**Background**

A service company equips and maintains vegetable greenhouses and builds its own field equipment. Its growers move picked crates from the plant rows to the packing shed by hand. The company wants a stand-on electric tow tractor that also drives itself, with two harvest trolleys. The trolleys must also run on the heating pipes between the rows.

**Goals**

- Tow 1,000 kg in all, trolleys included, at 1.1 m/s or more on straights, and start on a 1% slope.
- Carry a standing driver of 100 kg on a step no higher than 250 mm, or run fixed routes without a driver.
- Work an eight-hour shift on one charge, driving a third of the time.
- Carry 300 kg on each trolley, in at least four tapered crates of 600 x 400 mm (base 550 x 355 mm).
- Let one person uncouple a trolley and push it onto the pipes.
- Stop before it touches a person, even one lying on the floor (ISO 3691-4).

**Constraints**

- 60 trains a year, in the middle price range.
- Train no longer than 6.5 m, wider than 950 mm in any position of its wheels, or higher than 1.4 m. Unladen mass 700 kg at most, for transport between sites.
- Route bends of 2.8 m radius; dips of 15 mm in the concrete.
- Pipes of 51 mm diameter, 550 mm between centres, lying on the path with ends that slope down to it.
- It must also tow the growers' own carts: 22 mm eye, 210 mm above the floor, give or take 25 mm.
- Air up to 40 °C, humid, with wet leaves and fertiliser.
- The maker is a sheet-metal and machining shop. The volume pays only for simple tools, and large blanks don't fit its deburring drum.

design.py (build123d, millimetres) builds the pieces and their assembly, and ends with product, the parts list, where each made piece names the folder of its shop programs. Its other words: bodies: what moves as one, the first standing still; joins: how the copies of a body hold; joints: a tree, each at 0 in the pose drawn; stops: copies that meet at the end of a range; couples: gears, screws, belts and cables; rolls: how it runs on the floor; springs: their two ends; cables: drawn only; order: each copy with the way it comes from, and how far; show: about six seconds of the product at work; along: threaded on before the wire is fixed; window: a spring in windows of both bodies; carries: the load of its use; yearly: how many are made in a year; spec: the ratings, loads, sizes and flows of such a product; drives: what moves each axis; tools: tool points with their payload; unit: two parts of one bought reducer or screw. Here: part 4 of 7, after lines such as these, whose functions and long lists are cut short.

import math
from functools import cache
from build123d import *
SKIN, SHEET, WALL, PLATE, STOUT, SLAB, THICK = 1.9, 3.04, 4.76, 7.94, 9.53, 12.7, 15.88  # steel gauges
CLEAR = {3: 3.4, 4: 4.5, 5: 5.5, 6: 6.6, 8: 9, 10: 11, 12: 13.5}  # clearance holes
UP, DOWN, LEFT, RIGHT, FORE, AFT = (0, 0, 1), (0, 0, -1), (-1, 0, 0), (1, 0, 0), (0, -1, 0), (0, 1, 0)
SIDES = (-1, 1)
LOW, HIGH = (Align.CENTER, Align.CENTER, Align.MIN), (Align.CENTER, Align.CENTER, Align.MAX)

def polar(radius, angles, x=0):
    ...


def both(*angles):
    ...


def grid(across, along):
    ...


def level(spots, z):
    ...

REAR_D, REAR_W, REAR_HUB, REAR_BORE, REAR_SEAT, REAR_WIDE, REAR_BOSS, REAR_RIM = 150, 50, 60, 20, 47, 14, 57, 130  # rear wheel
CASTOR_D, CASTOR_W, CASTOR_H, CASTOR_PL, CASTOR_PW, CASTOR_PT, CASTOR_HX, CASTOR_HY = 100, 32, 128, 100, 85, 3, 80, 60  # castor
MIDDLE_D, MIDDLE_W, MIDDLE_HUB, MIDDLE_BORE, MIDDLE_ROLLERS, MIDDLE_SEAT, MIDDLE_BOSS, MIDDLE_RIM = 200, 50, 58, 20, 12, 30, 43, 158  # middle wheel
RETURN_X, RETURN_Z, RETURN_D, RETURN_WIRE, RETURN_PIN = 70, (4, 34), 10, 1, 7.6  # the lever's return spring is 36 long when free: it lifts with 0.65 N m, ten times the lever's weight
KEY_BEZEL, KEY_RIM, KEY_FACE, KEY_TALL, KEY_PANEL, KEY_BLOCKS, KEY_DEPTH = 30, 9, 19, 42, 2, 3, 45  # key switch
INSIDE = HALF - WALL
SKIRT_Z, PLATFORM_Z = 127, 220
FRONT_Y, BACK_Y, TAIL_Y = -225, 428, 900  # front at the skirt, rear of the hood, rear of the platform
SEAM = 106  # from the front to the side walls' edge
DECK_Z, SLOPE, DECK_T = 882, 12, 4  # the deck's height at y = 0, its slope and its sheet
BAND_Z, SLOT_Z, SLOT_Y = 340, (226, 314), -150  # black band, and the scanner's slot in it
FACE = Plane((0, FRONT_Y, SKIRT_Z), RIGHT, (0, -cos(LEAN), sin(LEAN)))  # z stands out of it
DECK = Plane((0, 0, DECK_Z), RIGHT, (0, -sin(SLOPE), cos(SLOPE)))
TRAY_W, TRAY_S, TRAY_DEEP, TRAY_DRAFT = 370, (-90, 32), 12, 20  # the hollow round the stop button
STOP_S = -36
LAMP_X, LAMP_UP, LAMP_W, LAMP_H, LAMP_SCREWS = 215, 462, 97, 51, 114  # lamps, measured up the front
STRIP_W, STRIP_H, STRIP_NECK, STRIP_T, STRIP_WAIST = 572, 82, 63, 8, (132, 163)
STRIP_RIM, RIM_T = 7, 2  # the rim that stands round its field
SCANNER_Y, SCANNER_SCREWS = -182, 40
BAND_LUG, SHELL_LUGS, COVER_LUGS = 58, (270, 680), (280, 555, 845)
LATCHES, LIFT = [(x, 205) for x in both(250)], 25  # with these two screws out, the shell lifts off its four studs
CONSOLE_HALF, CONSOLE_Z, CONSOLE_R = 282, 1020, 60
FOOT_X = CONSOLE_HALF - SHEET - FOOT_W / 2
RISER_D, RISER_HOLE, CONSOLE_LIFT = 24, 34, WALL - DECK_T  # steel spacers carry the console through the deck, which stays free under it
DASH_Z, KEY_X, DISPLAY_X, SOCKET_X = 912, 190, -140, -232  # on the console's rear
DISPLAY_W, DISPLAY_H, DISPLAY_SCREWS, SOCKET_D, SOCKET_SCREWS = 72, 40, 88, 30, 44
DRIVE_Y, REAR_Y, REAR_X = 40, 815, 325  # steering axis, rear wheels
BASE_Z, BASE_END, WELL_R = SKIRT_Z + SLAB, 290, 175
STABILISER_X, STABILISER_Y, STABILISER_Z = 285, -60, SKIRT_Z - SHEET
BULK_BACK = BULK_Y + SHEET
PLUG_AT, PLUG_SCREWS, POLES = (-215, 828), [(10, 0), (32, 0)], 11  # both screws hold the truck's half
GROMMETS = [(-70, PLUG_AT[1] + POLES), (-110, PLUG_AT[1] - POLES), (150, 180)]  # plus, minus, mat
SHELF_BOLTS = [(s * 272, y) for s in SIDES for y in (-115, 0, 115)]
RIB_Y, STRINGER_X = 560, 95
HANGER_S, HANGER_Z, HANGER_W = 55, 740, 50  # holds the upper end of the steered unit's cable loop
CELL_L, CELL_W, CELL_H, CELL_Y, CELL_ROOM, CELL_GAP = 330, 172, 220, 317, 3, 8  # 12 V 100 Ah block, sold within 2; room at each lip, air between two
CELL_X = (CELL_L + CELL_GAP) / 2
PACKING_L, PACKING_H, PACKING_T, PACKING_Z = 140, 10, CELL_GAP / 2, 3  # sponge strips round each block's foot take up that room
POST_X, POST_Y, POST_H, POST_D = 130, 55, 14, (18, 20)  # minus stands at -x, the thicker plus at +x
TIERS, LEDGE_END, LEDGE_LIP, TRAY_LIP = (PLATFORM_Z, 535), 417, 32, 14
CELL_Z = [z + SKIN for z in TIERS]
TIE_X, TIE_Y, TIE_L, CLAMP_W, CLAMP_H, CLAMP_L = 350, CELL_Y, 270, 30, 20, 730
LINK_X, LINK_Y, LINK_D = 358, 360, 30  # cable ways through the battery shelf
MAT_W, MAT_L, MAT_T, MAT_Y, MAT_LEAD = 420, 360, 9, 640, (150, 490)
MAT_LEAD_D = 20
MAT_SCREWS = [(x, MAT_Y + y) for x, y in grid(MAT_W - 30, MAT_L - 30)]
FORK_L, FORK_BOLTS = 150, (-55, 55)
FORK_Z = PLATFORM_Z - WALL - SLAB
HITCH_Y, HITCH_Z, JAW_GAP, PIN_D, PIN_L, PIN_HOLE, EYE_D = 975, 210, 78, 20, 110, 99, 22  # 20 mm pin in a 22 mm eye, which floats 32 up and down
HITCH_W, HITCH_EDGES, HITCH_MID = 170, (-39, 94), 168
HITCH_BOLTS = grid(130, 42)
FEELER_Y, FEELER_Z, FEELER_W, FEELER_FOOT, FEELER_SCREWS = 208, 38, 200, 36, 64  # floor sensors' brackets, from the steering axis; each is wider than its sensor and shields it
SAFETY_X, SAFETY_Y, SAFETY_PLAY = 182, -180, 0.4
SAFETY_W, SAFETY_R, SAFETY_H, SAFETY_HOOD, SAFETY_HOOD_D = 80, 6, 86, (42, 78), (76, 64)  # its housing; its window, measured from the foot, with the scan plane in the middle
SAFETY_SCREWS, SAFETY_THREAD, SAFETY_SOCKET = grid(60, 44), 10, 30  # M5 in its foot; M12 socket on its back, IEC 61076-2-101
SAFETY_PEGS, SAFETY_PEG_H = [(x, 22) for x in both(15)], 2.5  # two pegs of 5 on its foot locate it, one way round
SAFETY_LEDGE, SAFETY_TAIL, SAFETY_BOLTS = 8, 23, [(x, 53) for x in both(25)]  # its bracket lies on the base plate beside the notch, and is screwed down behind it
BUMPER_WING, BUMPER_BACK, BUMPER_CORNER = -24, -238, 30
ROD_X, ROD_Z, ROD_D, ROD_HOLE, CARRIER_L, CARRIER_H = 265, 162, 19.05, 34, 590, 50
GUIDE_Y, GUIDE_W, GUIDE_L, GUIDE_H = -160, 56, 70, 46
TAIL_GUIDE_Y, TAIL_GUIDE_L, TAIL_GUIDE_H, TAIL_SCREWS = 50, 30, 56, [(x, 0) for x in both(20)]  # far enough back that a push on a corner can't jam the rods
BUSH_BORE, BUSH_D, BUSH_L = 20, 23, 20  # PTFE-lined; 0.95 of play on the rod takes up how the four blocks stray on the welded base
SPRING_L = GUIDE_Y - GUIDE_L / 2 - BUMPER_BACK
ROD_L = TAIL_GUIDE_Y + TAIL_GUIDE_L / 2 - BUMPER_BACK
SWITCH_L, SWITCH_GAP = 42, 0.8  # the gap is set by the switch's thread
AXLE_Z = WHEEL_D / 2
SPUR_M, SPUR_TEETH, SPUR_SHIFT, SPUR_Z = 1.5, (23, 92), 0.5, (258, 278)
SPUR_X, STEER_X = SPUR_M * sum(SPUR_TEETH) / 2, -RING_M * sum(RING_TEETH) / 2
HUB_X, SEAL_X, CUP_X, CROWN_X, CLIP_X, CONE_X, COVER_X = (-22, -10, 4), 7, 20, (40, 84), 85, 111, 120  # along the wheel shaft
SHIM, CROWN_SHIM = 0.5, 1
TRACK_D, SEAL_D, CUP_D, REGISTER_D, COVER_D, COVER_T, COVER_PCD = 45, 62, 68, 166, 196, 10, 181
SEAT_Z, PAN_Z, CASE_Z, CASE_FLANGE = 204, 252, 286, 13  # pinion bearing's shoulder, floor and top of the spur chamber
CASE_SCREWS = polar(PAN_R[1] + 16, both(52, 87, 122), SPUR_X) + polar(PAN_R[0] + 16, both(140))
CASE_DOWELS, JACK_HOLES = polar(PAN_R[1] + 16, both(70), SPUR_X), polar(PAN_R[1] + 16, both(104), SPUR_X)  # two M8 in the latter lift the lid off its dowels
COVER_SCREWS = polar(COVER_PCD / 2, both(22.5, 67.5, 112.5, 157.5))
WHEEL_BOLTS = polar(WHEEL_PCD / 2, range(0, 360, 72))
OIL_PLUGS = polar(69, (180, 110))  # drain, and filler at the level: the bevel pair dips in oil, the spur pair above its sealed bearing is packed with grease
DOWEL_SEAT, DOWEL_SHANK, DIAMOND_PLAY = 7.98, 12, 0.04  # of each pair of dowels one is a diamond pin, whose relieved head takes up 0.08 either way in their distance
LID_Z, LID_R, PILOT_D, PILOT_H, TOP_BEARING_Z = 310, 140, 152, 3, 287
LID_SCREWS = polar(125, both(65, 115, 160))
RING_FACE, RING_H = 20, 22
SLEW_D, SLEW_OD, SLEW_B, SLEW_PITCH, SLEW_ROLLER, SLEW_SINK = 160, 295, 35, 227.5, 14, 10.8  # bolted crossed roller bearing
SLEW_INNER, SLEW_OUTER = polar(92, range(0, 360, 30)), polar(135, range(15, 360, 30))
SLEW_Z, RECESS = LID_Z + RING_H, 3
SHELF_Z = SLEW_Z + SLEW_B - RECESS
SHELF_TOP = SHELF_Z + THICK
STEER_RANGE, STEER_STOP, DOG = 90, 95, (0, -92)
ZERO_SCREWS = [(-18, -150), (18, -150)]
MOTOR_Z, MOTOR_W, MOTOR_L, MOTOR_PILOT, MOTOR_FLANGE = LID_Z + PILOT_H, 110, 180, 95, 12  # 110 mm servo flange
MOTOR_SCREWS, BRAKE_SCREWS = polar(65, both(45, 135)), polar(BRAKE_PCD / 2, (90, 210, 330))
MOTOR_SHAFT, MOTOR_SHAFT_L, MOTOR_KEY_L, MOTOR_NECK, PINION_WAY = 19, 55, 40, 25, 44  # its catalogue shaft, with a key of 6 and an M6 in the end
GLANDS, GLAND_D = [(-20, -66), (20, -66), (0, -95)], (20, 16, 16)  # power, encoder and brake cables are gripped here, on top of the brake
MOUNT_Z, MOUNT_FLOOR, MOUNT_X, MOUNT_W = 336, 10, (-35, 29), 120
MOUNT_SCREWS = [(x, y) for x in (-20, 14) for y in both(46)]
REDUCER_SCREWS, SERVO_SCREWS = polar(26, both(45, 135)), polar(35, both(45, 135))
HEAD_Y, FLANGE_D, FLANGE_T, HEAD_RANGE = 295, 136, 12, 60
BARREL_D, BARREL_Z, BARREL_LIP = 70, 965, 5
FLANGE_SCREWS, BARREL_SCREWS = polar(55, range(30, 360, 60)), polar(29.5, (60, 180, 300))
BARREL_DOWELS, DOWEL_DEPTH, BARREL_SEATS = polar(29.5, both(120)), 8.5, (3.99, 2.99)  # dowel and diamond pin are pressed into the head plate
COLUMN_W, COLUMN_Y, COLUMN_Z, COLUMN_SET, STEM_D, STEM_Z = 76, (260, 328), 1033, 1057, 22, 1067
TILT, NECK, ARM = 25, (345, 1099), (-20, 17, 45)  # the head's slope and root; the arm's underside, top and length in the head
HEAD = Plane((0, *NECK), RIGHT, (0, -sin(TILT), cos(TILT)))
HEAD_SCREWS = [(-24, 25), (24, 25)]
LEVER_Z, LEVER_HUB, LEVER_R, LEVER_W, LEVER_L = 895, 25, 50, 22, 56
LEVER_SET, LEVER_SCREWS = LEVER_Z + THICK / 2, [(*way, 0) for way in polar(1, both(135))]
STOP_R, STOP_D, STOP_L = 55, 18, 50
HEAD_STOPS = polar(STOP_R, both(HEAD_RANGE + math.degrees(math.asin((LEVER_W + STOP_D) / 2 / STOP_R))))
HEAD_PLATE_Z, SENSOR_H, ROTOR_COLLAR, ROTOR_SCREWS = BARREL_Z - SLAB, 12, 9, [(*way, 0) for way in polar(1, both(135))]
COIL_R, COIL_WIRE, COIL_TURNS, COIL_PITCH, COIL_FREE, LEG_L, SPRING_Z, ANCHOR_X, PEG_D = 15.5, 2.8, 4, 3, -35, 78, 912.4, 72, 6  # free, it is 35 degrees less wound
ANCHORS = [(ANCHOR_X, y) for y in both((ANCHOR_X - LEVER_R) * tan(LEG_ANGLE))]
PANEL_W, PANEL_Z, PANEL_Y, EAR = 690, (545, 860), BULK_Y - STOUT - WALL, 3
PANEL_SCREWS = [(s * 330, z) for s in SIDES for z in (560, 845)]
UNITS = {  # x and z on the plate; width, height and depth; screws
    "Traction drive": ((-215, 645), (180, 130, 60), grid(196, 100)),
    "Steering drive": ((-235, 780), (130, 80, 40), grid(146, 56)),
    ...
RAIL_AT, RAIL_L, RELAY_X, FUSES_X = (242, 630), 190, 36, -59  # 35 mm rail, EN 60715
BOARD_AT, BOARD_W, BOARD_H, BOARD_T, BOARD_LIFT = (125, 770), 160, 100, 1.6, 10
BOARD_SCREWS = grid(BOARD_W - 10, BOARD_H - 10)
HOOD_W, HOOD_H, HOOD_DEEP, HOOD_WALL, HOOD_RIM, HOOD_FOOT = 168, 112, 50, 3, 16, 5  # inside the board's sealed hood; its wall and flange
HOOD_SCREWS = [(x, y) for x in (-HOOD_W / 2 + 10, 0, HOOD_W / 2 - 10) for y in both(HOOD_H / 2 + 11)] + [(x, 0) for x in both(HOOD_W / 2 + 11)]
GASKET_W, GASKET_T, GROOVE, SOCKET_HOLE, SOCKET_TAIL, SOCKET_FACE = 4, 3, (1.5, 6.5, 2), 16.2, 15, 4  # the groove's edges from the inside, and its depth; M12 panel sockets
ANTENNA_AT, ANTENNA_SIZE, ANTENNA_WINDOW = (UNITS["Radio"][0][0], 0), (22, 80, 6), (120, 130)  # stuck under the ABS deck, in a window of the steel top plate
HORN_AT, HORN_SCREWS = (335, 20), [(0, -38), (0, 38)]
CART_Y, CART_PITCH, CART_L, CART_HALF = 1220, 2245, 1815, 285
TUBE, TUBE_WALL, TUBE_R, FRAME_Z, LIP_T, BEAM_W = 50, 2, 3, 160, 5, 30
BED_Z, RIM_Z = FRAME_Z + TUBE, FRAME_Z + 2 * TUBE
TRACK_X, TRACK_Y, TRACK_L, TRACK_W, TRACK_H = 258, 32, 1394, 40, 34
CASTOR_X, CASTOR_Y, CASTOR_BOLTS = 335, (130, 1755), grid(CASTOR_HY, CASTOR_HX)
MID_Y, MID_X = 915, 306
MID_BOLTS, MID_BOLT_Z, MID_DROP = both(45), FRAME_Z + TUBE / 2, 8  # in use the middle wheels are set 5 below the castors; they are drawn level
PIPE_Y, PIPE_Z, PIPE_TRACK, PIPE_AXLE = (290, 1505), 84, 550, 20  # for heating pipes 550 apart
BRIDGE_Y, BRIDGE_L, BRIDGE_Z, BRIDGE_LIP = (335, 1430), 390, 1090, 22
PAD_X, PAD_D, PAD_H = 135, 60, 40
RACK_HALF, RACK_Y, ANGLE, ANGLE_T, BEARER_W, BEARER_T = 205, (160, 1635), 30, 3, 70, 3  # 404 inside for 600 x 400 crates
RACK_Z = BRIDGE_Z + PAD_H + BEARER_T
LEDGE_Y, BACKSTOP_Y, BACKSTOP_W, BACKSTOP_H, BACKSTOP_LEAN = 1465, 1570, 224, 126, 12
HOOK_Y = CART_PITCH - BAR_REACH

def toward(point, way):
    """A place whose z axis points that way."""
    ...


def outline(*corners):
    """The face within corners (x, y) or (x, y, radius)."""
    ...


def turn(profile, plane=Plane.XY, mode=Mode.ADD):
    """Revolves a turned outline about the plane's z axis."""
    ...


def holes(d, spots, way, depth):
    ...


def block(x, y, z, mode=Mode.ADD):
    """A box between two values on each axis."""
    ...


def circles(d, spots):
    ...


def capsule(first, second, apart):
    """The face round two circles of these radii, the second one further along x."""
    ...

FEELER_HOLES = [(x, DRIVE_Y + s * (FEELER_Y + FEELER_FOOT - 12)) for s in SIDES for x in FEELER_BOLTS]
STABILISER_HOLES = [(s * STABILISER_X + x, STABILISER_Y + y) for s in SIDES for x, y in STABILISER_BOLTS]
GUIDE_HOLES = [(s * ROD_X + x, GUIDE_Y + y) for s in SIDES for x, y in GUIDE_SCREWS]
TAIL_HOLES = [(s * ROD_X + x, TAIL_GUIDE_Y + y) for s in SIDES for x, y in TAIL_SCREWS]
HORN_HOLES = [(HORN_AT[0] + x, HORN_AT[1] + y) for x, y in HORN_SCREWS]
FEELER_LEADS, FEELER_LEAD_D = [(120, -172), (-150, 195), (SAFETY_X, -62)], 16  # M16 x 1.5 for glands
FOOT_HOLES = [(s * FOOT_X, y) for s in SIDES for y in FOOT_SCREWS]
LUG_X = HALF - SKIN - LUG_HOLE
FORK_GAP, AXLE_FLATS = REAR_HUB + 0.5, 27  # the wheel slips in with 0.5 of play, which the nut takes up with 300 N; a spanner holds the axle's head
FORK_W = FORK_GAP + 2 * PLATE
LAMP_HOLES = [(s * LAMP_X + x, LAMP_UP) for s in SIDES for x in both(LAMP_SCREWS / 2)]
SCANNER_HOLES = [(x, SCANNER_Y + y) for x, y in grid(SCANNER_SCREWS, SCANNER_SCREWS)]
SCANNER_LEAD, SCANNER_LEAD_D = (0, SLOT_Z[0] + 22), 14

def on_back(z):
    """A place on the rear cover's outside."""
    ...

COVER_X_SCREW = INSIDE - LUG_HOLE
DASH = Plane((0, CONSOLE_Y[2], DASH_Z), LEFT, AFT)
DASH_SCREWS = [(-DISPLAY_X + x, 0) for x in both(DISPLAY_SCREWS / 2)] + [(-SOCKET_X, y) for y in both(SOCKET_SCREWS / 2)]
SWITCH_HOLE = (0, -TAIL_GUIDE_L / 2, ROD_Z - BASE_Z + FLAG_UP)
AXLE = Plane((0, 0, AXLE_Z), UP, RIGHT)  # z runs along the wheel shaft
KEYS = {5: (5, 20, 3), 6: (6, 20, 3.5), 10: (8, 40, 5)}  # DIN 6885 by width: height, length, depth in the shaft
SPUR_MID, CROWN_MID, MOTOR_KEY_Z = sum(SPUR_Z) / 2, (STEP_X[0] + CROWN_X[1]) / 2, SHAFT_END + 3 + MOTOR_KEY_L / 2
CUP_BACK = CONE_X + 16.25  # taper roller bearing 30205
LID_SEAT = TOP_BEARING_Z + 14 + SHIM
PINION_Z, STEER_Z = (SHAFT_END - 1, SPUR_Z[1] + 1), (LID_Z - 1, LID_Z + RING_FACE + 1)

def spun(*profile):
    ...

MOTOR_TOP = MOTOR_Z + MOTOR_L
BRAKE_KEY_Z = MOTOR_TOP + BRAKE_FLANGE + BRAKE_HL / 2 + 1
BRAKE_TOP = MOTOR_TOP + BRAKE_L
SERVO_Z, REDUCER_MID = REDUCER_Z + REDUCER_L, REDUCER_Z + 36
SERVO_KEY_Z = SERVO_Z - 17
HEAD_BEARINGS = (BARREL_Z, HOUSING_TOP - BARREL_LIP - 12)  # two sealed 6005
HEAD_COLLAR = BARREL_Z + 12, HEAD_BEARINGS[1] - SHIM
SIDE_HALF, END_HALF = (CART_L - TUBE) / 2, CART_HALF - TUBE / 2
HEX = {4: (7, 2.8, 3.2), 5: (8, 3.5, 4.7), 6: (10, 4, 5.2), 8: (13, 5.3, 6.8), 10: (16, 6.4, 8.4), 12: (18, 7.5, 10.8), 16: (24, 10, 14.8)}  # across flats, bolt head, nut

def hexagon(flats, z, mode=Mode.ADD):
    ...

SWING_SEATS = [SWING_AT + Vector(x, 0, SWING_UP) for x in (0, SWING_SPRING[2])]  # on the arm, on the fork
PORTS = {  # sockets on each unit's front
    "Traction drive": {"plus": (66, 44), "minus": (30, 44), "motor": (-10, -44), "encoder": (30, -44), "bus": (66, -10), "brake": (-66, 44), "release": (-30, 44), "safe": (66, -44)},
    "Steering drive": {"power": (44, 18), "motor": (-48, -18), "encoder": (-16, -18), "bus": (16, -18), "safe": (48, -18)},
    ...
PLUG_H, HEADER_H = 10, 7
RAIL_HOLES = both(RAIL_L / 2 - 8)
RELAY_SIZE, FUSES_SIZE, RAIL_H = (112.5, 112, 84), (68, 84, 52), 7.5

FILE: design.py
def rows(pitch, *names):
    """Places for rows of named sockets, the first row on top."""
    return {name: (pitch[0] * (i - (len(row) - 1) / 2), pitch[1] * ((len(names) - 1) / 2 - j)) for j, row in enumerate(n.split() for n in names) for i, name in enumerate(row)}


RELAY_PORTS = rows((22, 26), "charge head manual automatic stop", "board angle left scanner mat", "precharge steering supply right", "mirror contactor traction speed brake")
FUSES_PORTS = rows((22, 28), "in charge board", "switched steering feed", "minus converter relay")
BOARD_PLUGS = rows((25, 84), "angle head dash scanner zero radio", "supply bus relay lamps horn sensors")


def sockets(spots, z, d=14):
    with Locations(*level(spots, z)):
        Cylinder(d / 2, PLUG_H, align=LOW)


def cased(name, fins=0):
    _, (w, h, depth), screws = UNITS[name]
    with BuildPart() as unit:
        with BuildSketch():
            RectangleRounded(max(w, 2 * max(x for x, _ in screws) + 12), max(h, 2 * max(y for _, y in screws) + 12), 3)
            circles(CLEAR[4], screws)
        extrude(amount=EAR)
        with BuildSketch():
            RectangleRounded(w, h, 3)
        extrude(amount=depth)
        if fins:
            with Locations((-w / 6, h / 20, depth)):
                with GridLocations(8, 0, fins, 1):
                    Box(4, h / 4, 12, mode=Mode.SUBTRACT)
        sockets(PORTS[name].values(), depth)
    return unit.part


def rail_unit(size, ports):
    with BuildPart() as unit:
        Box(*size, align=LOW)
        block(both(size[0]), both(17.5), (0, RAIL_H - 1), Mode.SUBTRACT)
        block(both(size[0] / 2), (16.9, 17.5), (RAIL_H - 3, RAIL_H - 2))  # clips under the rail's lips
        block(both(size[0] / 2), (-17.5, -16.9), (RAIL_H - 3, RAIL_H - 2))
        sockets(ports.values(), size[2], 12)
    return unit.part


@cache
def make_din_rail():
    half = [(17.5, RAIL_H), (12.5, RAIL_H), (12.5, 1)], [(13.5, 0), (13.5, RAIL_H - 1), (17.5, RAIL_H - 1)]
    with BuildPart() as rail:
        with BuildSketch(Plane.YZ):
            add(outline(*half[1], *half[0], *[(-y, z) for y, z in half[0][::-1] + half[1][::-1]]))
        extrude(amount=RAIL_L / 2, both=True)
        holes(CLEAR[4], [(x, 0, 0) for x in RAIL_HOLES], UP, 1)
    return rail.part


PANEL_TAPS = [(x0 + x, z0 + z) for (x0, z0), _, screws in UNITS.values() for x, z in screws]
RAIL_TAPS, BOARD_TAPS = [(RAIL_AT[0] + x, RAIL_AT[1]) for x in RAIL_HOLES], [(BOARD_AT[0] + x, BOARD_AT[1] + z) for x, z in BOARD_SCREWS]
HOOD_TAPS = [(BOARD_AT[0] + x, BOARD_AT[1] + z) for x, z in HOOD_SCREWS]


@cache
def make_electrical_plate():
    with BuildPart() as plate:
        with BuildSketch():
            with Locations((0, sum(PANEL_Z) / 2)):
                RectangleRounded(PANEL_W, PANEL_Z[1] - PANEL_Z[0], 6)
            with Locations((sum(x for x, _ in GROMMETS[:2]) / 2, PANEL_Z[1])):  # the battery cables pass here
                RectangleRounded(80, 124, 12, mode=Mode.SUBTRACT)
            circles(CLEAR[6], PANEL_SCREWS)
            circles(4, PANEL_TAPS + RAIL_TAPS + HOOD_TAPS)
            circles(3, BOARD_TAPS)
        extrude(amount=WALL)
    return plate.part


@cache
def make_controller_board():
    with BuildPart() as board:
        with BuildSketch():
            Rectangle(BOARD_W, BOARD_H)
            circles(3.2, BOARD_SCREWS)
        extrude(amount=BOARD_T)
    return board.part


def hood_plan(grow, mode=Mode.ADD):
    RectangleRounded(HOOD_W + 2 * grow, HOOD_H + 2 * grow, 4 + grow, mode=mode)


@cache
def make_board_hood():
    with BuildPart() as hood:
        with BuildSketch():
            hood_plan(HOOD_WALL)
        extrude(amount=HOOD_DEEP + HOOD_WALL)
        fillet(hood.edges().group_by(Axis.Z)[-1], 2)
        with BuildSketch():
            hood_plan(HOOD_RIM)
            circles(CLEAR[4], HOOD_SCREWS)
        extrude(amount=HOOD_FOOT)
        with BuildSketch():
            hood_plan(0)
        extrude(amount=HOOD_DEEP, mode=Mode.SUBTRACT)
        with BuildSketch():
            hood_plan(GROOVE[1])
            hood_plan(GROOVE[0], Mode.SUBTRACT)
        extrude(amount=GROOVE[2], mode=Mode.SUBTRACT)
        holes(SOCKET_HOLE, level(BOARD_PLUGS.values(), HOOD_DEEP), UP, HOOD_WALL)
    return hood.part


@cache
def make_hood_gasket():
    middle = (GROOVE[0] + GROOVE[1]) / 2
    with BuildPart() as gasket:
        with BuildSketch():
            hood_plan(middle + GASKET_W / 2)
            hood_plan(middle - GASKET_W / 2, Mode.SUBTRACT)
        extrude(amount=GASKET_T)
    return gasket.part


@cache
def make_hood_socket():
    return spun((0, -SOCKET_TAIL), (16, -SOCKET_TAIL), (16, 0), (20, 0), (20, SOCKET_FACE, 0.4), (12, SOCKET_FACE), (12, -5), (8.4, -5), (8.4, SOCKET_FACE), (0, SOCKET_FACE))


@cache
def make_board_standoff():
    with BuildPart() as standoff:
        hexagon(5.5, (0, BOARD_LIFT))
        turn([(0, -6), (3, -6, 0.3), (3, 0), (0, 0)])
        holes(3, [(0, 0, BOARD_LIFT)], DOWN, 6.5)
    return standoff.part


POST_TOPS = [(s * POST_X, POST_Y, CELL_H + POST_H) for s in SIDES]
FUSE_REACH, FUSE_BAR, FUSE_CAP, FUSE_H, PLUG_SIZE, PLUG_NOSE = 30, 3, 26, 26, (50, 46, 21), 28
HEAVY, LIGHT = 8, 4  # diameters of the battery's and the control cables
CHARGE_LEAD = 11  # two cores of 6 mm2
PALM_W, PALM_T, PALM_REACH, BARREL_TUBE, BARREL_H = 15, 2, 17, 7.5, 20  # angled cable lug
BOOT_WALL, BOOT_GRIP, BOOT_NECK = 2, 0.15, 6  # every post is covered


@cache
def make_battery():
    with BuildPart() as battery:
        with BuildSketch():
            RectangleRounded(CELL_L, CELL_W, 6)
        extrude(amount=CELL_H)
        fillet(battery.edges().group_by(Axis.Z)[0], 3)
        for side, d in zip(SIDES, POST_D):
            with Locations((side * POST_X, POST_Y, CELL_H)):
                Cylinder(d / 2, POST_H, align=LOW)
        holes(8, POST_TOPS, DOWN, 12)
    return battery.part


@cache
def make_battery_packing():
    with BuildPart() as strip:
        block((0, PACKING_T), both(PACKING_L / 2), (0, PACKING_H))
    return strip.part


@cache
def make_main_fuse():
    """Its bar lies on the plus post; the fuse stands beside it, under a cap."""
    with BuildPart() as fuse:
        with BuildSketch():
            with Locations((-FUSE_REACH / 2, 0)):
                RectangleRounded(FUSE_REACH + 22, 22, 3)
            circles(CLEAR[8], [(0, 0)])
        extrude(amount=FUSE_BAR)
        with BuildSketch():
            with Locations((-FUSE_REACH, 0)):
                RectangleRounded(FUSE_CAP, FUSE_CAP, 4)
        extrude(amount=FUSE_H)
    return fuse.part


@cache
def make_fuse_cover():
    """A soft boot over post, screw, bar and fuse, down to the battery's lid."""
    cap = FUSE_CAP / 2 - BOOT_GRIP
    with BuildPart() as cover:
        for grow, mode in ((BOOT_WALL, Mode.ADD), (0, Mode.SUBTRACT)):
            for reach, top in ((FUSE_REACH, FUSE_BAR + 9), (0, FUSE_H)):
                with BuildSketch(Plane.XY.offset(-POST_H)):
                    with Locations((reach / 2 - FUSE_REACH, 0)):
                        RectangleRounded(reach + 2 * (cap + grow), 2 * (cap + grow), 4 + grow)
                extrude(amount=POST_H + top + grow, mode=mode)
        holes(HEAVY, [(-FUSE_REACH, 0, FUSE_H / 2)], AFT, FUSE_CAP)
    return cover.part


@cache
def make_cable_lug():
    with BuildPart() as lug:
        with BuildSketch():
            add(capsule(PALM_W / 2, BARREL_TUBE / 2 + 0.25, PALM_REACH))
            circles(8.4, [(0, 0)])
        extrude(amount=PALM_T)
        with Locations((PALM_REACH, 0, 0)):
            Cylinder(BARREL_TUBE / 2, BARREL_H, align=LOW)
        holes(BARREL_TUBE - 2, [(PALM_REACH, 0, BARREL_H)], DOWN, 11)
    return lug.part


@cache
def make_terminal_boot():
    """It rides on the cable, grips the lug's barrel, and reaches down to the battery's lid."""
    roof = PALM_T + HEX[8][1] + 1
    with BuildPart() as boot:
        for grow, mode in ((BOOT_WALL, Mode.ADD), (0, Mode.SUBTRACT)):
            with BuildSketch(Plane.XY.offset(-POST_H)):
                add(capsule(max(POST_D) / 2 + 0.5 + grow, BARREL_TUBE / 2 + 0.5 + grow, PALM_REACH))
            extrude(amount=POST_H + roof + grow, mode=mode)
        with Locations((PALM_REACH, 0, roof)):
            Cylinder(HEAVY / 2 + BOOT_WALL, BARREL_H + BOOT_NECK - roof, align=LOW)
        holes(BARREL_TUBE - 2 * BOOT_GRIP, [(PALM_REACH, 0, 0)], UP, BARREL_H)
        holes(HEAVY, [(PALM_REACH, 0, BARREL_H)], UP, BOOT_NECK)
    return boot.part


@cache
def make_battery_socket():
    with BuildPart() as socket:
        block((0, PLUG_SIZE[0]), both(PLUG_SIZE[1] / 2), (0, PLUG_SIZE[2]))
        block((-PLUG_NOSE, 0), both(PLUG_SIZE[1] / 2 - 3), (3, PLUG_SIZE[2] - 3))
        holes(CLEAR[4], level(PLUG_SCREWS, 0), UP, PLUG_SIZE[2])
    return socket.part


@cache
def make_battery_plug():
    length, width, high = PLUG_SIZE
    with BuildPart() as plug:
        block((-length, 0), both(width / 2), (0, high))
        block((-PLUG_NOSE, 0), both(width / 2 - 2.9), (2.9, high - 2.9), Mode.SUBTRACT)
        with BuildSketch(Plane.YZ.offset(-length + 8)):  # handle
            with Locations((0, high + 22)):
                RectangleRounded(width + 30, 44, 12)
                RectangleRounded(width + 14, 28, 6, mode=Mode.SUBTRACT)
        extrude(amount=14)
    return plug.part


@cache
def make_horn():
    with BuildPart() as horn:
        with BuildSketch():
            SlotOverall(92, 24, 90)
            circles(CLEAR[6], HORN_SCREWS)
        extrude(amount=EAR)
        turn([(0, 0), (58, 0), (58, 36, 3), (30, 36), (20, 30), (0, 30)])
    return horn.part


@cache
def make_antenna():
    width, length, high = ANTENNA_SIZE
    with BuildPart() as antenna:
        with BuildSketch():
            RectangleRounded(width, length, 5)
        extrude(amount=-high)
        chamfer(antenna.edges().group_by(Axis.Z)[0], 1)
    return antenna.part


@cache
def make_presence_mat():
    with BuildPart() as mat:
        with BuildSketch():
            RectangleRounded(MAT_W, MAT_L, 15)
        extrude(amount=MAT_T)
        chamfer(mat.edges().group_by(Axis.Z)[-1], 4)
        spots = [(x, y - MAT_Y) for x, y in MAT_SCREWS]
        holes(CLEAR[5], level(spots, 0), UP, MAT_T)
        holes(12, level(spots, 5), UP, MAT_T)
        with Locations((MAT_LEAD[0], MAT_LEAD[1] - MAT_Y)):  # moulded sleeve of its lead
            Cylinder(MAT_LEAD_D / 2 - 1, 12, align=HIGH)
    return mat.part


def floor_sensor(width, depth, high):
    with BuildPart() as sensor:
        block(both(width / 2), (-depth, 0), (FEELER_Z, FEELER_Z + high))
        chamfer(sensor.edges().filter_by(Axis.X), 1.5)
        holes(4, [(x, 0, FEELER_Z + 10) for x in both(FEELER_SCREWS / 2)], FORE, 10)
    return sensor.part


@cache
def make_proximity_switch():
    return spun((0, 0), (10.5, 0), (10.5, 1), (12, 1), (12, SWITCH_L - 6), (10, SWITCH_L - 6), (10, SWITCH_L, 1), (0, SWITCH_L))


@cache
def make_angle_sensor_body():
    with BuildPart() as body:
        turn([(32, 0), (BARREL_D, 0), (BARREL_D, -EAR), (47, -EAR), (47, -SENSOR_H, 1), (32, -SENSOR_H), (32, 3 - SENSOR_H), (38, 3 - SENSOR_H), (38, -3), (32, -3)])
        holes(CLEAR[5], level(BARREL_SCREWS, 0), DOWN, EAR)
    return body.part


ROTOR_SET = -SENSOR_H - ROTOR_COLLAR / 2


@cache
def make_angle_sensor_rotor():
    end = -SENSOR_H - ROTOR_COLLAR
    with BuildPart() as rotor:
        turn([(25, -1), (31.8, -1), (31.8, -3.1), (37.8, -3.1), (37.8, 3.1 - SENSOR_H), (31.8, 3.1 - SENSOR_H), (31.8, -SENSOR_H - 0.5), (37, -SENSOR_H - 0.5), (37, end, 0.5), (25, end, 0.5)])
        for way in ROTOR_SCREWS:
            holes(4, [(0, 0, ROTOR_SET)], way, 20)
    return rotor.part


@cache
def make_lamp():
    with BuildPart() as lamp:
        with BuildSketch():
            RectangleRounded(LAMP_W, LAMP_H, 4)
        extrude(amount=SKIN + STRIP_T + RIM_T)
        with BuildSketch():
            RectangleRounded(LAMP_SCREWS + 14, LAMP_H + 8, 6)
            circles(CLEAR[3], [(x, 0) for x in both(LAMP_SCREWS / 2)])
        extrude(amount=-2)
        block(both(LAMP_W / 2 - 4), both(LAMP_H / 2 - 4), (-18, 0))
    return lamp.part


@cache
def make_scanner_base():
    with BuildPart() as base:
        with BuildSketch():
            RectangleRounded(50, 50, 4)
        extrude(amount=35)
        block(both(7), (-25, -24), (8, 16), Mode.SUBTRACT)  # window of its status lamp
        holes(3, level(grid(SCANNER_SCREWS, SCANNER_SCREWS), 0), UP, 8)
    return base.part


@cache
def make_scanner_head():
    return spun((0, 35), (40, 35), (33, 39), (31, 68), (35, 68), (35, 75, 2), (0, 75))


@cache
def make_safety_scanner():
    (root, tip), (wide, narrow) = SAFETY_HOOD, SAFETY_HOOD_D
    with BuildPart() as scanner:
        with BuildSketch():
            RectangleRounded(SAFETY_W, SAFETY_W, SAFETY_R)
        extrude(amount=-root)
        turn([(0, -root), (wide, -root), (narrow, -tip), (narrow, -SAFETY_H, 2), (0, -SAFETY_H)])
        with Locations(toward((0, SAFETY_W / 2, -SAFETY_SOCKET), AFT)):
            Cylinder(12 / 2, PLUG_H, align=LOW)
        for spot in level(SAFETY_PEGS, 0):
            turn([(0, 0), (5, 0), (5, SAFETY_PEG_H, 0.8), (0, SAFETY_PEG_H)], Plane(spot))
        holes(5, level(SAFETY_SCREWS, 0), DOWN, SAFETY_THREAD)
    return scanner.part


def make_stop_button_nut():
    with BuildPart() as nut:
        turn([(22, -DECK_T), (29, -DECK_T), (29, -DECK_T - 6), (22, -DECK_T - 6)])
        holes(2.8, level(polar(14.5, range(0, 360, 45)), -DECK_T), DOWN, 6)
    return nut.part


@cache
def make_stop_button_body():
    return spun((0, -13), (22, -13), (22, 0), (29.5, 0), (29.5, 11, 1.2), (18.3, 11), (18.3, 5), (0, 5))


@cache
def make_stop_button_head():
    with BuildPart() as head:
        turn([(0, 10.2), (18, 10.2), (18, 17), (27, 17), (27, 25), (40, 28), (40, 36), (0, 36)])
        fillet(head.edges().group_by(Axis.Z)[-1], 5)
    return head.part


def make_stop_button_contacts():
    with BuildPart() as blocks:
        block(both(14.5), both(14.5), (-19, -13))
        for x in both(5):
            block((x - 4.85, x + 4.85), both(19), (-47, -19))
    return blocks.part


@cache
def make_display():
    with BuildPart() as display:
        with BuildSketch():
            RectangleRounded(DISPLAY_SCREWS + 14, DISPLAY_H + 12, 5)
            circles(CLEAR[4], [(x, 0) for x in both(DISPLAY_SCREWS / 2)])
        extrude(amount=EAR)
        with BuildSketch():
            RectangleRounded(DISPLAY_W, DISPLAY_H, 2)
        extrude(amount=-28)
        block((-DISPLAY_W / 2, DISPLAY_W / 2 - 20), both(DISPLAY_H / 2 - 4), (EAR - 0.6, EAR), Mode.SUBTRACT)
        with Locations((DISPLAY_W / 2 - 9, 0, EAR)):  # reset key
            Cylinder(7, 2, align=LOW)
    return display.part


@cache
def make_charge_socket():
    with BuildPart() as socket:
        with BuildSketch():
            SlotOverall(SOCKET_SCREWS + 14, SOCKET_D + 8, 90)
            circles(CLEAR[4], [(0, y) for y in both(SOCKET_SCREWS / 2)])
        extrude(amount=EAR)
        turn([(0, -28), (SOCKET_D, -28, 2), (SOCKET_D, 12, 1.5), (0, 12)])
    return socket.part

# ---------------------------------------------------------------- where each copy stands
def flat(x, y=0, z=0):
    """For a plate drawn in y and z, whose thickness runs from x toward +x."""
    return Location(Plane((x, y, z), AFT, RIGHT))


def pair(inner, t, y=0, z=0, middle=0):
    """Two such plates, left and right, with their inner faces at inner."""
    return [flat(middle - inner - t, y, z), flat(middle + inner, y, z)]


def facing(spots, way, frame=Location()):
    """Screws whose heads point that way."""
    return [frame * toward(spot, way) for spot in spots]


def under(frame, spots, z=0):
    return facing(level(spots, z), DOWN, frame)


def over(frame, spots, z=0):
    return facing(level(spots, z), UP, frame)


def carts(places):
    return [Pos(0, CART_Y + k * CART_PITCH) * p for k in range(2) for p in places]


HERE, TURNED = Location(), [Rot(0, 0, 180), Location()]  # left and right
UNIT, SPINDLE = Pos(0, DRIVE_Y), Pos(0, HEAD_Y)
ON_AXLE, ON_SPUR, ON_STEER = UNIT * Location(AXLE), UNIT * Pos(SPUR_X, 0), UNIT * Pos(STEER_X, 0)
ON_ROTOR = UNIT * Rot(0, 0, 180 / SPUR_TEETH[0])
ON_DECK, ON_FACE, ON_HEAD, ON_DASH = Location(DECK), Location(FACE), Location(HEAD), Location(DASH)
ON_PANEL, BEHIND_BULK = Location(Plane.XZ.offset(-PANEL_Y)), Location(Plane((PLUG_AT[0], BULK_BACK, PLUG_AT[1]), RIGHT, AFT))
ON_STOP, ON_KEY = ON_DECK * Pos(0, STOP_S, -TRAY_DEEP), ON_DASH * Pos(-KEY_X, 0)
ON_TAIL = Location(Plane((0, TAIL_Y, HITCH_MID), LEFT, AFT))
ON_MID = [Location(Plane((s * (CART_HALF + PLATE), MID_Y, MIDDLE_D / 2), AFT, (s, 0, 0))) for s in SIDES]
ON_REAR = [toward((s * REAR_X, REAR_Y, REAR_D / 2), (s, 0, 0)) for s in SIDES]
ON_PIPE = [toward((0, y, PIPE_Z), (s, 0, 0)) for y in PIPE_Y for s in SIDES]
ON_CASTOR = [Pos(s * CASTOR_X, y, CASTOR_H) for y in CASTOR_Y for s in SIDES]
ON_ROD = [Location(Plane((s * ROD_X, BUMPER_BACK, ROD_Z), LEFT, AFT)) for s in SIDES]
ON_FEELER = [UNIT * turned * Pos(0, FEELER_Y) for turned in TURNED]
ON_SAFETY = Pos(SAFETY_X, SAFETY_Y, BASE_Z)
ON_GUIDE = [Pos(s * ROD_X, GUIDE_Y, BASE_Z) for s in SIDES]
ON_TAIL_GUIDE = [Pos(s * ROD_X, TAIL_GUIDE_Y, BASE_Z) for s in SIDES]
ON_SWITCH = [p * toward(SWITCH_HOLE, FORE) for p in ON_TAIL_GUIDE]
ON_STABILISER = [Pos(s * STABILISER_X, STABILISER_Y, STABILISER_Z) for s in SIDES]
TRAILING = [p * Rot(0, 0, -90) for p in ON_STABILISER]
ON_CELL = [Pos(s * CELL_X, CELL_Y, z) * turned for z, turned in zip(CELL_Z, TURNED[::-1]) for s in SIDES]  # the upper pair is turned round
ON_FUSE = ON_CELL[2] * Pos(*POST_TOPS[1]) * TURNED[0]
ON_POST = {(k, pole): Location((cell * Pos(*top)).position, -90) for k, cell in enumerate(ON_CELL) for pole, top in enumerate(POST_TOPS) if (k, pole) != (2, 1)}  # the other seven; their lugs point forward
ON_BRAKE, ON_BRACKET, ON_HOOD = UNIT * Pos(0, 0, MOTOR_TOP), UNIT * Pos(0, 0, BRAKE_TOP + WALL), ON_PANEL * Pos(*BOARD_AT)
ON_BACKSTOP = Pos(0, BACKSTOP_Y, RACK_Z + ANGLE_T + SHEET)
ON_MID_BOLT = [toward((s * CART_HALF, MID_Y + y, MID_BOLT_Z), (s, 0, 0)) for s in SIDES for y in MID_BOLTS]
ON_TRACK = [Pos(x, TRACK_Y, BED_Z) for x in (-TRACK_X, 0, TRACK_X)]
ON_PAD = [(s * PAD_X, y) for y in BRIDGE_Y for s in SIDES]
HITCHES = [HITCH_Y, CART_Y + HOOK_Y]
JAW_Z = (HITCH_Z - JAW_GAP / 2 - PLATE, HITCH_Z + JAW_GAP / 2)
SEAM_LUGS = lambda ups: [ON_FACE * Pos(0, up, STOUT - SEAM) * turned * Pos(LUG_X, 0) for up in ups for turned in TURNED]
COVER_LUG_AT = [on_back(z) * turned * Pos(COVER_X_SCREW, 0) for z in COVER_LUGS for turned in TURNED]
ALONG = lambda x, y, z, way: Location(Plane((x, y, z), way, Vector(way).cross(Vector(UP))))  # a tube lying level, its section's +x that way
ZERO_SWITCH_Z = SLEW_Z + SLEW_B + 10 + SWITCH_GAP

at = {
    # chassis
    "Base plate": [Pos(0, 0, SKIRT_Z)],
    "Side wall": pair(INSIDE, WALL),
    "Platform": [HERE],
    "Platform rib": [Location(Plane.XZ.offset(-RIB_Y))],
    "Stringer": pair(STRINGER_X, WALL),
    "Bulkhead": [Location(Plane.XZ.offset(-BULK_BACK))],
    "Battery shelf": [Pos(0, 0, TIERS[1])],
    "Battery tray": [Pos(0, CELL_Y, z) for z in TIERS],
    "Top plate": [ON_DECK * Pos(0, 0, -DECK_T - WALL)],
    "Cable hanger": [HERE], "Console spacer": over(ON_DECK, FOOT_HOLES, -DECK_T),
    "Upright": [UNIT * turned for turned in TURNED],
    "Pillar": [ON_FACE * Pos(0, 0, -SEAM - STOUT / 2) * flip for flip in (Rot(0, 180, 0), HERE)],
    "Fork pad": [Pos(s * REAR_X, REAR_Y, FORK_Z) for s in SIDES],
    "Plug pad": [BEHIND_BULK],
    "Cover lug": [p * Pos(0, 0, -SKIN) for p in COVER_LUG_AT],
    "Panel lug": [ON_PANEL * Pos(x, z, -WALL) * Rot(0, 0, -90 if z > sum(PANEL_Z) / 2 else 90) for x, z in PANEL_SCREWS],
    # stabilisers, rear wheels and hitch
    "Stabiliser shim": ON_STABILISER, "Stabiliser plate": ON_STABILISER,
    **{f"Stabiliser {part}": TRAILING for part in ("fork", "arm", "wheel")},
    "Stabiliser spring": [p * toward(SWING_SEATS[0], RIGHT) for p in TRAILING],
    "Stabiliser bolt": under(HERE, STABILISER_HOLES, STABILISER_Z - CASTOR_PT),
    "Fork plate": [Pos(s * REAR_X, REAR_Y, FORK_Z - PLATE) for s in SIDES],
    "Fork cheek": [p for s in SIDES for p in pair(FORK_GAP / 2, PLATE, REAR_Y, REAR_D / 2, s * REAR_X)],
    "Fork bolt": under(HERE, [(s * REAR_X, REAR_Y + y) for s in SIDES for y in FORK_BOLTS], FORK_Z - PLATE),
    **{f"Rear wheel {part}": [p * Pos(0, 0, -FORK_GAP / 2) for p in ON_REAR] for part in ("centre", "tread", "bearings")},
    "Rear axle": [p * Pos(0, 0, FORK_W / 2) for p in ON_REAR],
    "Rear axle nut": [p * toward((0, 0, -FORK_W / 2), DOWN) for p in ON_REAR],
    "Hitch plate": [ON_TAIL],
    "Hitch jaw": [Pos(0, HITCH_Y, z) for z in JAW_Z],
    "Hitch bolt": over(ON_TAIL, HITCH_BOLTS, PLATE),
    "Hitch nut": under(ON_TAIL, HITCH_BOLTS, -WALL),
    "Hitch pin": [Pos(0, y, JAW_Z[1] + PLATE) for y in HITCHES],
    "Hitch washer": [Pos(0, y, JAW_Z[0] - 3) for y in HITCHES],
    "Hitch clip": [Pos(0, y, JAW_Z[1] + PLATE - PIN_HOLE) for y in HITCHES],
    # gearbox
    "Gear case": [UNIT], "Case lid": [UNIT], "Case cover": [ON_AXLE], "Wheel shaft": [ON_AXLE],
    "Shaft seal": [ON_AXLE * Pos(0, 0, SEAL_X + 1)],
    "Cover seal": [ON_AXLE * Pos(0, 0, CONE_X + 4.5)],
    "Oil plug": over(ON_AXLE, OIL_PLUGS, COVER_X + COVER_T),
    "Cover screw": over(ON_AXLE, COVER_SCREWS, COVER_X + COVER_T),
    "Wheel bearing cup": [ON_AXLE * Pos(0, 0, CUP_X)], "Wheel bearing cone": [ON_AXLE * Pos(0, 0, CUP_X)],
    "Cover bearing cup": under(ON_AXLE, [(0, 0)], CUP_BACK), "Cover bearing cone": under(ON_AXLE, [(0, 0)], CUP_BACK),
    "Crown wheel": [UNIT * Location(Plane((SPUR_X, 0, AXLE_Z), UP, LEFT))],
    "Crown shim": [ON_AXLE * Pos(0, 0, CROWN_X[0] - CROWN_SHIM)], "Hub shim": [ON_AXLE * Pos(0, 0, CROWN_X[1])], "Cup shim": [ON_AXLE * Pos(0, 0, CUP_BACK)],
    "Pinion shim": [ON_SPUR * Pos(0, 0, SEAT_Z - SHIM)], "Lid shim": [ON_SPUR * Pos(0, 0, LID_SEAT - SHIM)],
    "Crown key": [ON_AXLE * Pos(35 / 2 - KEYS[10][2], 0, CROWN_MID)],
    "Crown circlip": [ON_AXLE * Pos(0, 0, CLIP_X)],
    "Drive wheel centre": [ON_AXLE], "Drive wheel tread": [ON_AXLE],
    "Wheel bolt": under(ON_AXLE, WHEEL_BOLTS, HUB_X[0]),
    "Bevel pinion": [ON_SPUR * Pos(0, 0, AXLE_Z)],
    **{f"Lower bearing {part} ring": [ON_SPUR * Pos(0, 0, SEAT_Z)] for part in ("inner", "outer")},
    **{f"Pinion bearing {part} ring": [ON_SPUR * Pos(0, 0, TOP_BEARING_Z)] for part in ("inner", "outer")},
    "Pinion spacer": [ON_SPUR], "Spur wheel": [ON_SPUR],
    "Spur key": [ON_SPUR * Pos(20 / 2 - KEYS[6][2], 0, SPUR_MID + 1), ON_ROTOR * Pos(19 / 2 - KEYS[6][2], 0, BRAKE_KEY_Z)],
    "Spur circlip": [ON_SPUR * Pos(0, 0, TOP_BEARING_Z + 14)],
    "Case dowel": over(UNIT, CASE_DOWELS[:1], CASE_Z - DOWEL_SHANK), "Case diamond pin": over(UNIT, CASE_DOWELS[1:], CASE_Z - DOWEL_SHANK),
    "Case screw": over(UNIT, CASE_SCREWS, LID_Z - 10),
    # traction motor and brake
    "Traction motor case": [UNIT], "Traction motor rotor": [ON_ROTOR], "Motor pinion": [ON_ROTOR],
    "Motor key": [ON_ROTOR * Pos(MOTOR_SHAFT / 2 - KEYS[6][2], 0, MOTOR_KEY_Z)],
    "Motor washer": under(ON_ROTOR, [(0, 0)], PINION_Z[0]), "Motor end screw": under(ON_ROTOR, [(0, 0)], PINION_Z[0] - 3),
    "Motor screw": over(UNIT, MOTOR_SCREWS, MOTOR_Z + MOTOR_FLANGE),
    **{f"Brake {part}": [ON_BRAKE] for part in ("body", "plate", "leads", "lever")}, "Brake disc": [ON_ROTOR * Location((0, 0, MOTOR_TOP), -90)],
    "Brake lever spring": [ON_BRAKE * Pos(RETURN_X, 0, RETURN_Z[0])],
    "Cable bracket": [ON_BRACKET * Pos(0, 0, -WALL)], "Brake screw": over(ON_BRACKET, BRAKE_SCREWS),
    "Power gland": over(ON_BRACKET, GLANDS[:1]), "Signal gland": over(ON_BRACKET, GLANDS[1:]),
    # steering
    "Drive shelf": [UNIT * Pos(0, 0, SHELF_Z)],
    "Shelf bolt": over(UNIT, SHELF_BOLTS, SHELF_TOP),
    "Shelf nut": under(UNIT, SHELF_BOLTS, SHELF_Z - PLATE),
    "Slewing outer ring": [UNIT * Pos(0, 0, SLEW_Z)], "Slewing inner ring": [UNIT * Pos(0, 0, SLEW_Z)],
    "Outer ring screw": under(UNIT, SLEW_OUTER, SLEW_Z + SLEW_SINK),
    "Steering ring": [UNIT],
    "Inner ring screw": under(UNIT, SLEW_INNER, LID_Z + 11),
    "Lid screw": under(UNIT, LID_SCREWS, CASE_Z),
    "Steering dog": over(UNIT, [DOG], SLEW_Z + SLEW_B),
    "Reducer mount": [ON_STEER], "Reducer housing": [ON_STEER], "Reducer output": [ON_STEER], "Reducer input": [ON_STEER],
    "Mount screw": over(ON_STEER, MOUNT_SCREWS, SHELF_TOP),
    "Reducer screw": under(ON_STEER, REDUCER_SCREWS, MOUNT_Z + 5),
    "Steering pinion": [ON_STEER],
    "Pinion key": [ON_STEER * Pos(16 / 2 - KEYS[5][2], 0, LID_Z + RING_FACE / 2 + 0.5), ON_STEER * Pos(14 / 2 - KEYS[5][2], 0, SERVO_KEY_Z)],
    "Pinion washer": under(ON_STEER, [(0, 0)], LID_Z - 1),
    "Pinion screw": under(ON_STEER, [(0, 0)], LID_Z - 2.5),
    "Pinion guard": [ON_STEER], "Guard screw": under(ON_STEER, MOUNT_SCREWS[:2], MOUNT_Z - SKIN),
    "Steering motor case": [ON_STEER], "Steering motor rotor": [ON_STEER],
    "Servo screw": over(ON_STEER, SERVO_SCREWS, SERVO_Z + 7),
    "Switch bracket": [UNIT * Pos(0, 0, SHELF_TOP)],
    "Bracket screw": over(UNIT, ZERO_SCREWS, SHELF_TOP + WALL),
    "Proximity switch": [UNIT * Pos(*DOG, ZERO_SWITCH_Z)] + [p * Pos(0, 0, SWITCH_GAP - TAIL_GUIDE_L) for p in ON_SWITCH],
    "Switch nut": [UNIT * Pos(*DOG, SHELF_TOP + WALL)] + ON_SWITCH,
    # front
    "Lower band": [HERE], "Upper band": [HERE], "Scanner tray": [HERE], "Band lug": SEAM_LUGS([BAND_LUG]),
    "Scanner base": [Pos(0, SCANNER_Y, SLOT_Z[0])], "Scanner head": [Pos(0, SCANNER_Y, SLOT_Z[0])],
    "Scanner screw": under(HERE, SCANNER_HOLES, SLOT_Z[0] - SKIN),
    "Front shell": [HERE], "Shell lug": SEAM_LUGS(SHELL_LUGS) + [ON_FACE * Location((x, up, -SKIN), 90) for x, up in LATCHES],
    "Shell stud": [p * toward((0, 0, -STOUT), DOWN) for p in SEAM_LUGS(SHELL_LUGS)], "Shell screw": over(ON_FACE, LATCHES),
    "Band screw": [p * toward((0, 0, -2 * STOUT), DOWN) for p in SEAM_LUGS([BAND_LUG])],
    "Lamp strip": [ON_FACE * Pos(0, LAMP_UP)],
    "Lamp": [ON_FACE * Pos(s * LAMP_X, LAMP_UP, -SKIN) for s in SIDES],
    "Lamp screw": under(ON_FACE, LAMP_HOLES, -SKIN - 2),
    "Name plate": [ON_FACE],
    "Bumper": [HERE], "Bumper carrier": [HERE], "Bumper rod": ON_ROD, "Bumper spring": ON_ROD, "Bumper guide": ON_GUIDE, "Tail guide": ON_TAIL_GUIDE,
    "Guide bush": [p * Pos(0, 0, z) for z in (SPRING_L + 1, ROD_L - BUSH_L - 1) for p in ON_ROD],
    "Guide screw": over(HERE, GUIDE_HOLES, BASE_Z + GUIDE_H), "Tail guide screw": over(HERE, TAIL_HOLES, BASE_Z + TAIL_GUIDE_H),
    "Rod flag": [p * Pos(0, 0, ROD_L) for p in ON_ROD],
    "Rod screw": [p * Pos(0, 0, ROD_L + SHEET) for p in ON_ROD],
    # deck, console and head
    "Deck": [ON_DECK], "Antenna": [ON_DECK * Pos(*ANTENNA_AT, -DECK_T)],
    "Stop button body": [ON_STOP], "Stop button head": [ON_STOP], "Stop button nut": [ON_STOP], "Stop button contacts": [ON_STOP],
    "Console": [HERE], "Console end": pair(CONSOLE_HALF - SHEET, SHEET),
    "Console foot": [ON_DECK * Pos(s * FOOT_X, 0, CONSOLE_LIFT) for s in SIDES],
    "Console screw": under(ON_DECK, FOOT_HOLES, -DECK_T - WALL),
    "Key switch head": [ON_KEY], "Key switch lock": [ON_KEY], "Key switch nut": [ON_KEY * Pos(0, 0, KEY_PANEL - SHEET)], "Key switch contacts": [ON_KEY],
    "Display": [ON_DASH * Pos(-DISPLAY_X, 0)], "Charge socket": [ON_DASH * Pos(-SOCKET_X, 0)],
    "Dash screw": over(ON_DASH, DASH_SCREWS, EAR), "Dash nut": under(ON_DASH, DASH_SCREWS, -SHEET),
    "Head housing": [SPINDLE], "Head shaft": [SPINDLE],
    "Flange screw": under(SPINDLE, FLANGE_SCREWS, CONSOLE_Z - SHEET),
    "Head bearing inner ring": [SPINDLE * Pos(0, 0, z) for z in HEAD_BEARINGS], "Head bearing outer ring": [SPINDLE * Pos(0, 0, z) for z in HEAD_BEARINGS],
    "Bearing shim": [SPINDLE * Pos(0, 0, HEAD_COLLAR[1])],
    "Head plate": [SPINDLE * Pos(0, 0, HEAD_PLATE_Z)],
    "Angle sensor body": [SPINDLE * Pos(0, 0, HEAD_PLATE_Z)], "Angle sensor rotor": [SPINDLE * Pos(0, 0, HEAD_PLATE_Z)],
    "Rotor set screw": [SPINDLE * toward((0, 0, HEAD_PLATE_Z + ROTOR_SET), way) * Pos(0, 0, 12.5 + 6) for way in ROTOR_SCREWS],
    "Barrel screw": under(SPINDLE, BARREL_SCREWS, HEAD_PLATE_Z - EAR),
    "Barrel dowel": over(SPINDLE, BARREL_DOWELS[:1], HEAD_PLATE_Z), "Barrel diamond pin": over(SPINDLE, BARREL_DOWELS[1:], BARREL_Z - DOWEL_SHANK),
    "Stop sleeve": under(SPINDLE, HEAD_STOPS, HEAD_PLATE_Z), "Stop screw": under(SPINDLE, HEAD_STOPS, HEAD_PLATE_Z - STOP_L),
    "Head lever": [SPINDLE * Pos(0, 0, LEVER_Z)],
    "Lever set screw": [SPINDLE * toward((0, 0, LEVER_SET), way) * Pos(0, 0, 12.5 + 12) for way in LEVER_SCREWS],
    "Spring pin": over(SPINDLE, [(LEVER_R, 0)], LEVER_Z + 1), "Anchor pin": under(SPINDLE, ANCHORS, BARREL_Z),
    "Centring spring": [SPINDLE * Pos(0, 0, SPRING_Z)],
    "Column": [HERE],
    "Column set screw": [toward((s * (STEM_D / 2 + 25), HEAD_Y, COLUMN_SET), (s, 0, 0)) for s in SIDES],
    "Head body": [ON_HEAD], "Head grip": [ON_HEAD * Rot(0, 180, 0), ON_HEAD], "Thumb rockers": [ON_HEAD], "Horn button": [ON_HEAD], "Belly button": [ON_HEAD],
    "Head screw": under(ON_HEAD, HEAD_SCREWS, ARM[0] - 5),
    "Rear cover": [HERE], "Rear cover screw": COVER_LUG_AT,
    # electrics
    "Electrical plate": [ON_PANEL * Pos(0, 0, -WALL)],
    "Panel screw": over(ON_PANEL, PANEL_SCREWS),
    **{name: [ON_PANEL * Pos(*place)] for name, (place, _, _) in UNITS.items()},
    "Unit screw": over(ON_PANEL, PANEL_TAPS, EAR) + over(ON_PANEL, RAIL_TAPS, 1),
    "DIN rail": [ON_PANEL * Pos(*RAIL_AT)],
    "Safety relay": [ON_PANEL * Pos(RAIL_AT[0] + RELAY_X, RAIL_AT[1], 1)], "Fuse block": [ON_PANEL * Pos(RAIL_AT[0] + FUSES_X, RAIL_AT[1], 1)],
    "Board standoff": over(ON_PANEL, BOARD_TAPS),
    "Controller board": [ON_PANEL * Pos(*BOARD_AT, BOARD_LIFT)],
    "Board screw": over(ON_PANEL, BOARD_TAPS, BOARD_LIFT + BOARD_T),
    "Board hood": [ON_HOOD], "Hood gasket": [ON_HOOD], "Hood screw": over(ON_HOOD, HOOD_SCREWS, HOOD_FOOT),
    "Hood socket": over(ON_HOOD, BOARD_PLUGS.values(), HOOD_DEEP + HOOD_WALL), "Hood nut": under(ON_HOOD, BOARD_PLUGS.values(), HOOD_DEEP),
    "Shelf grommet": [Pos(s * LINK_X, LINK_Y, TIERS[1]) for s in SIDES] + [Pos(0, DRIVE_Y, HANGER_Z + WALL)], "Floor gland": [Pos(x, y, BASE_Z) for x, y in FEELER_LEADS],
    "Scanner grommet": facing([(SCANNER_LEAD[0], SLOT_Y, SCANNER_LEAD[1])], FORE),
    "Grommet": facing([(x, BULK_BACK, z) for x, z in GROMMETS], AFT),
    "Battery packing": [cell * Rot(0, 0, 90 * k) * Pos((CELL_L, CELL_W)[k % 2] / 2, 0, PACKING_Z) for cell in ON_CELL for k in range(4)],
    "Battery": ON_CELL, "Main fuse": [ON_FUSE], "Post screw": [ON_FUSE * Pos(0, 0, FUSE_BAR)], "Fuse cover": [ON_FUSE],
    "Cable lug": [*ON_POST.values()], "Lug bolt": [p * Pos(0, 0, PALM_T) for p in ON_POST.values()], "Terminal boot": [*ON_POST.values()],
    "Tie rod": [Pos(s * TIE_X, TIE_Y, z - 16 + TIE_L) for z in TIERS for s in SIDES],
    "Battery clamp": [ALONG(0, TIE_Y, z + CELL_H + CLAMP_H / 2, AFT) for z in CELL_Z],
    "Tie nut": [Pos(s * TIE_X, TIE_Y, z + CELL_H + CLAMP_H) for z in CELL_Z for s in SIDES] + [toward((s * TIE_X, TIE_Y, z - WALL), DOWN) for z in TIERS for s in SIDES],
    "Battery socket": [BEHIND_BULK * Pos(0, 0, STOUT)], "Battery plug": [BEHIND_BULK * Pos(0, 0, STOUT)], "Plug screw": over(BEHIND_BULK, PLUG_SCREWS, STOUT + PLUG_SIZE[2]),
    "Horn": [Pos(*HORN_AT, BASE_Z)], "Horn screw": over(HERE, HORN_HOLES, BASE_Z + EAR),
    "Presence mat": [Pos(0, MAT_Y, PLATFORM_Z)], "Mat screw": over(HERE, MAT_SCREWS, PLATFORM_Z + 5),
    "Sensor bracket": ON_FEELER, "Guide sensor": ON_FEELER[:1], "Tag reader": ON_FEELER[1:],
    "Sensor bracket screw": under(HERE, FEELER_HOLES, SKIRT_Z - WALL),
    "Sensor screw": [p * toward((x, WALL, FEELER_Z + 10), AFT) for p in ON_FEELER for x in both(FEELER_SCREWS / 2)],
    "Safety scanner": [ON_SAFETY], "Scanner bracket": [ON_SAFETY],
    "Safety scanner screw": over(ON_SAFETY, SAFETY_SCREWS, SHEET), "Scanner bracket screw": over(ON_SAFETY, SAFETY_BOLTS, SHEET),

    # trolleys
    "Left side tube": carts([ALONG(-END_HALF, CART_L / 2, BED_Z - TUBE / 2, LEFT)]),
    "Right side tube": carts([ALONG(END_HALF, CART_L / 2, BED_Z - TUBE / 2, RIGHT)]),
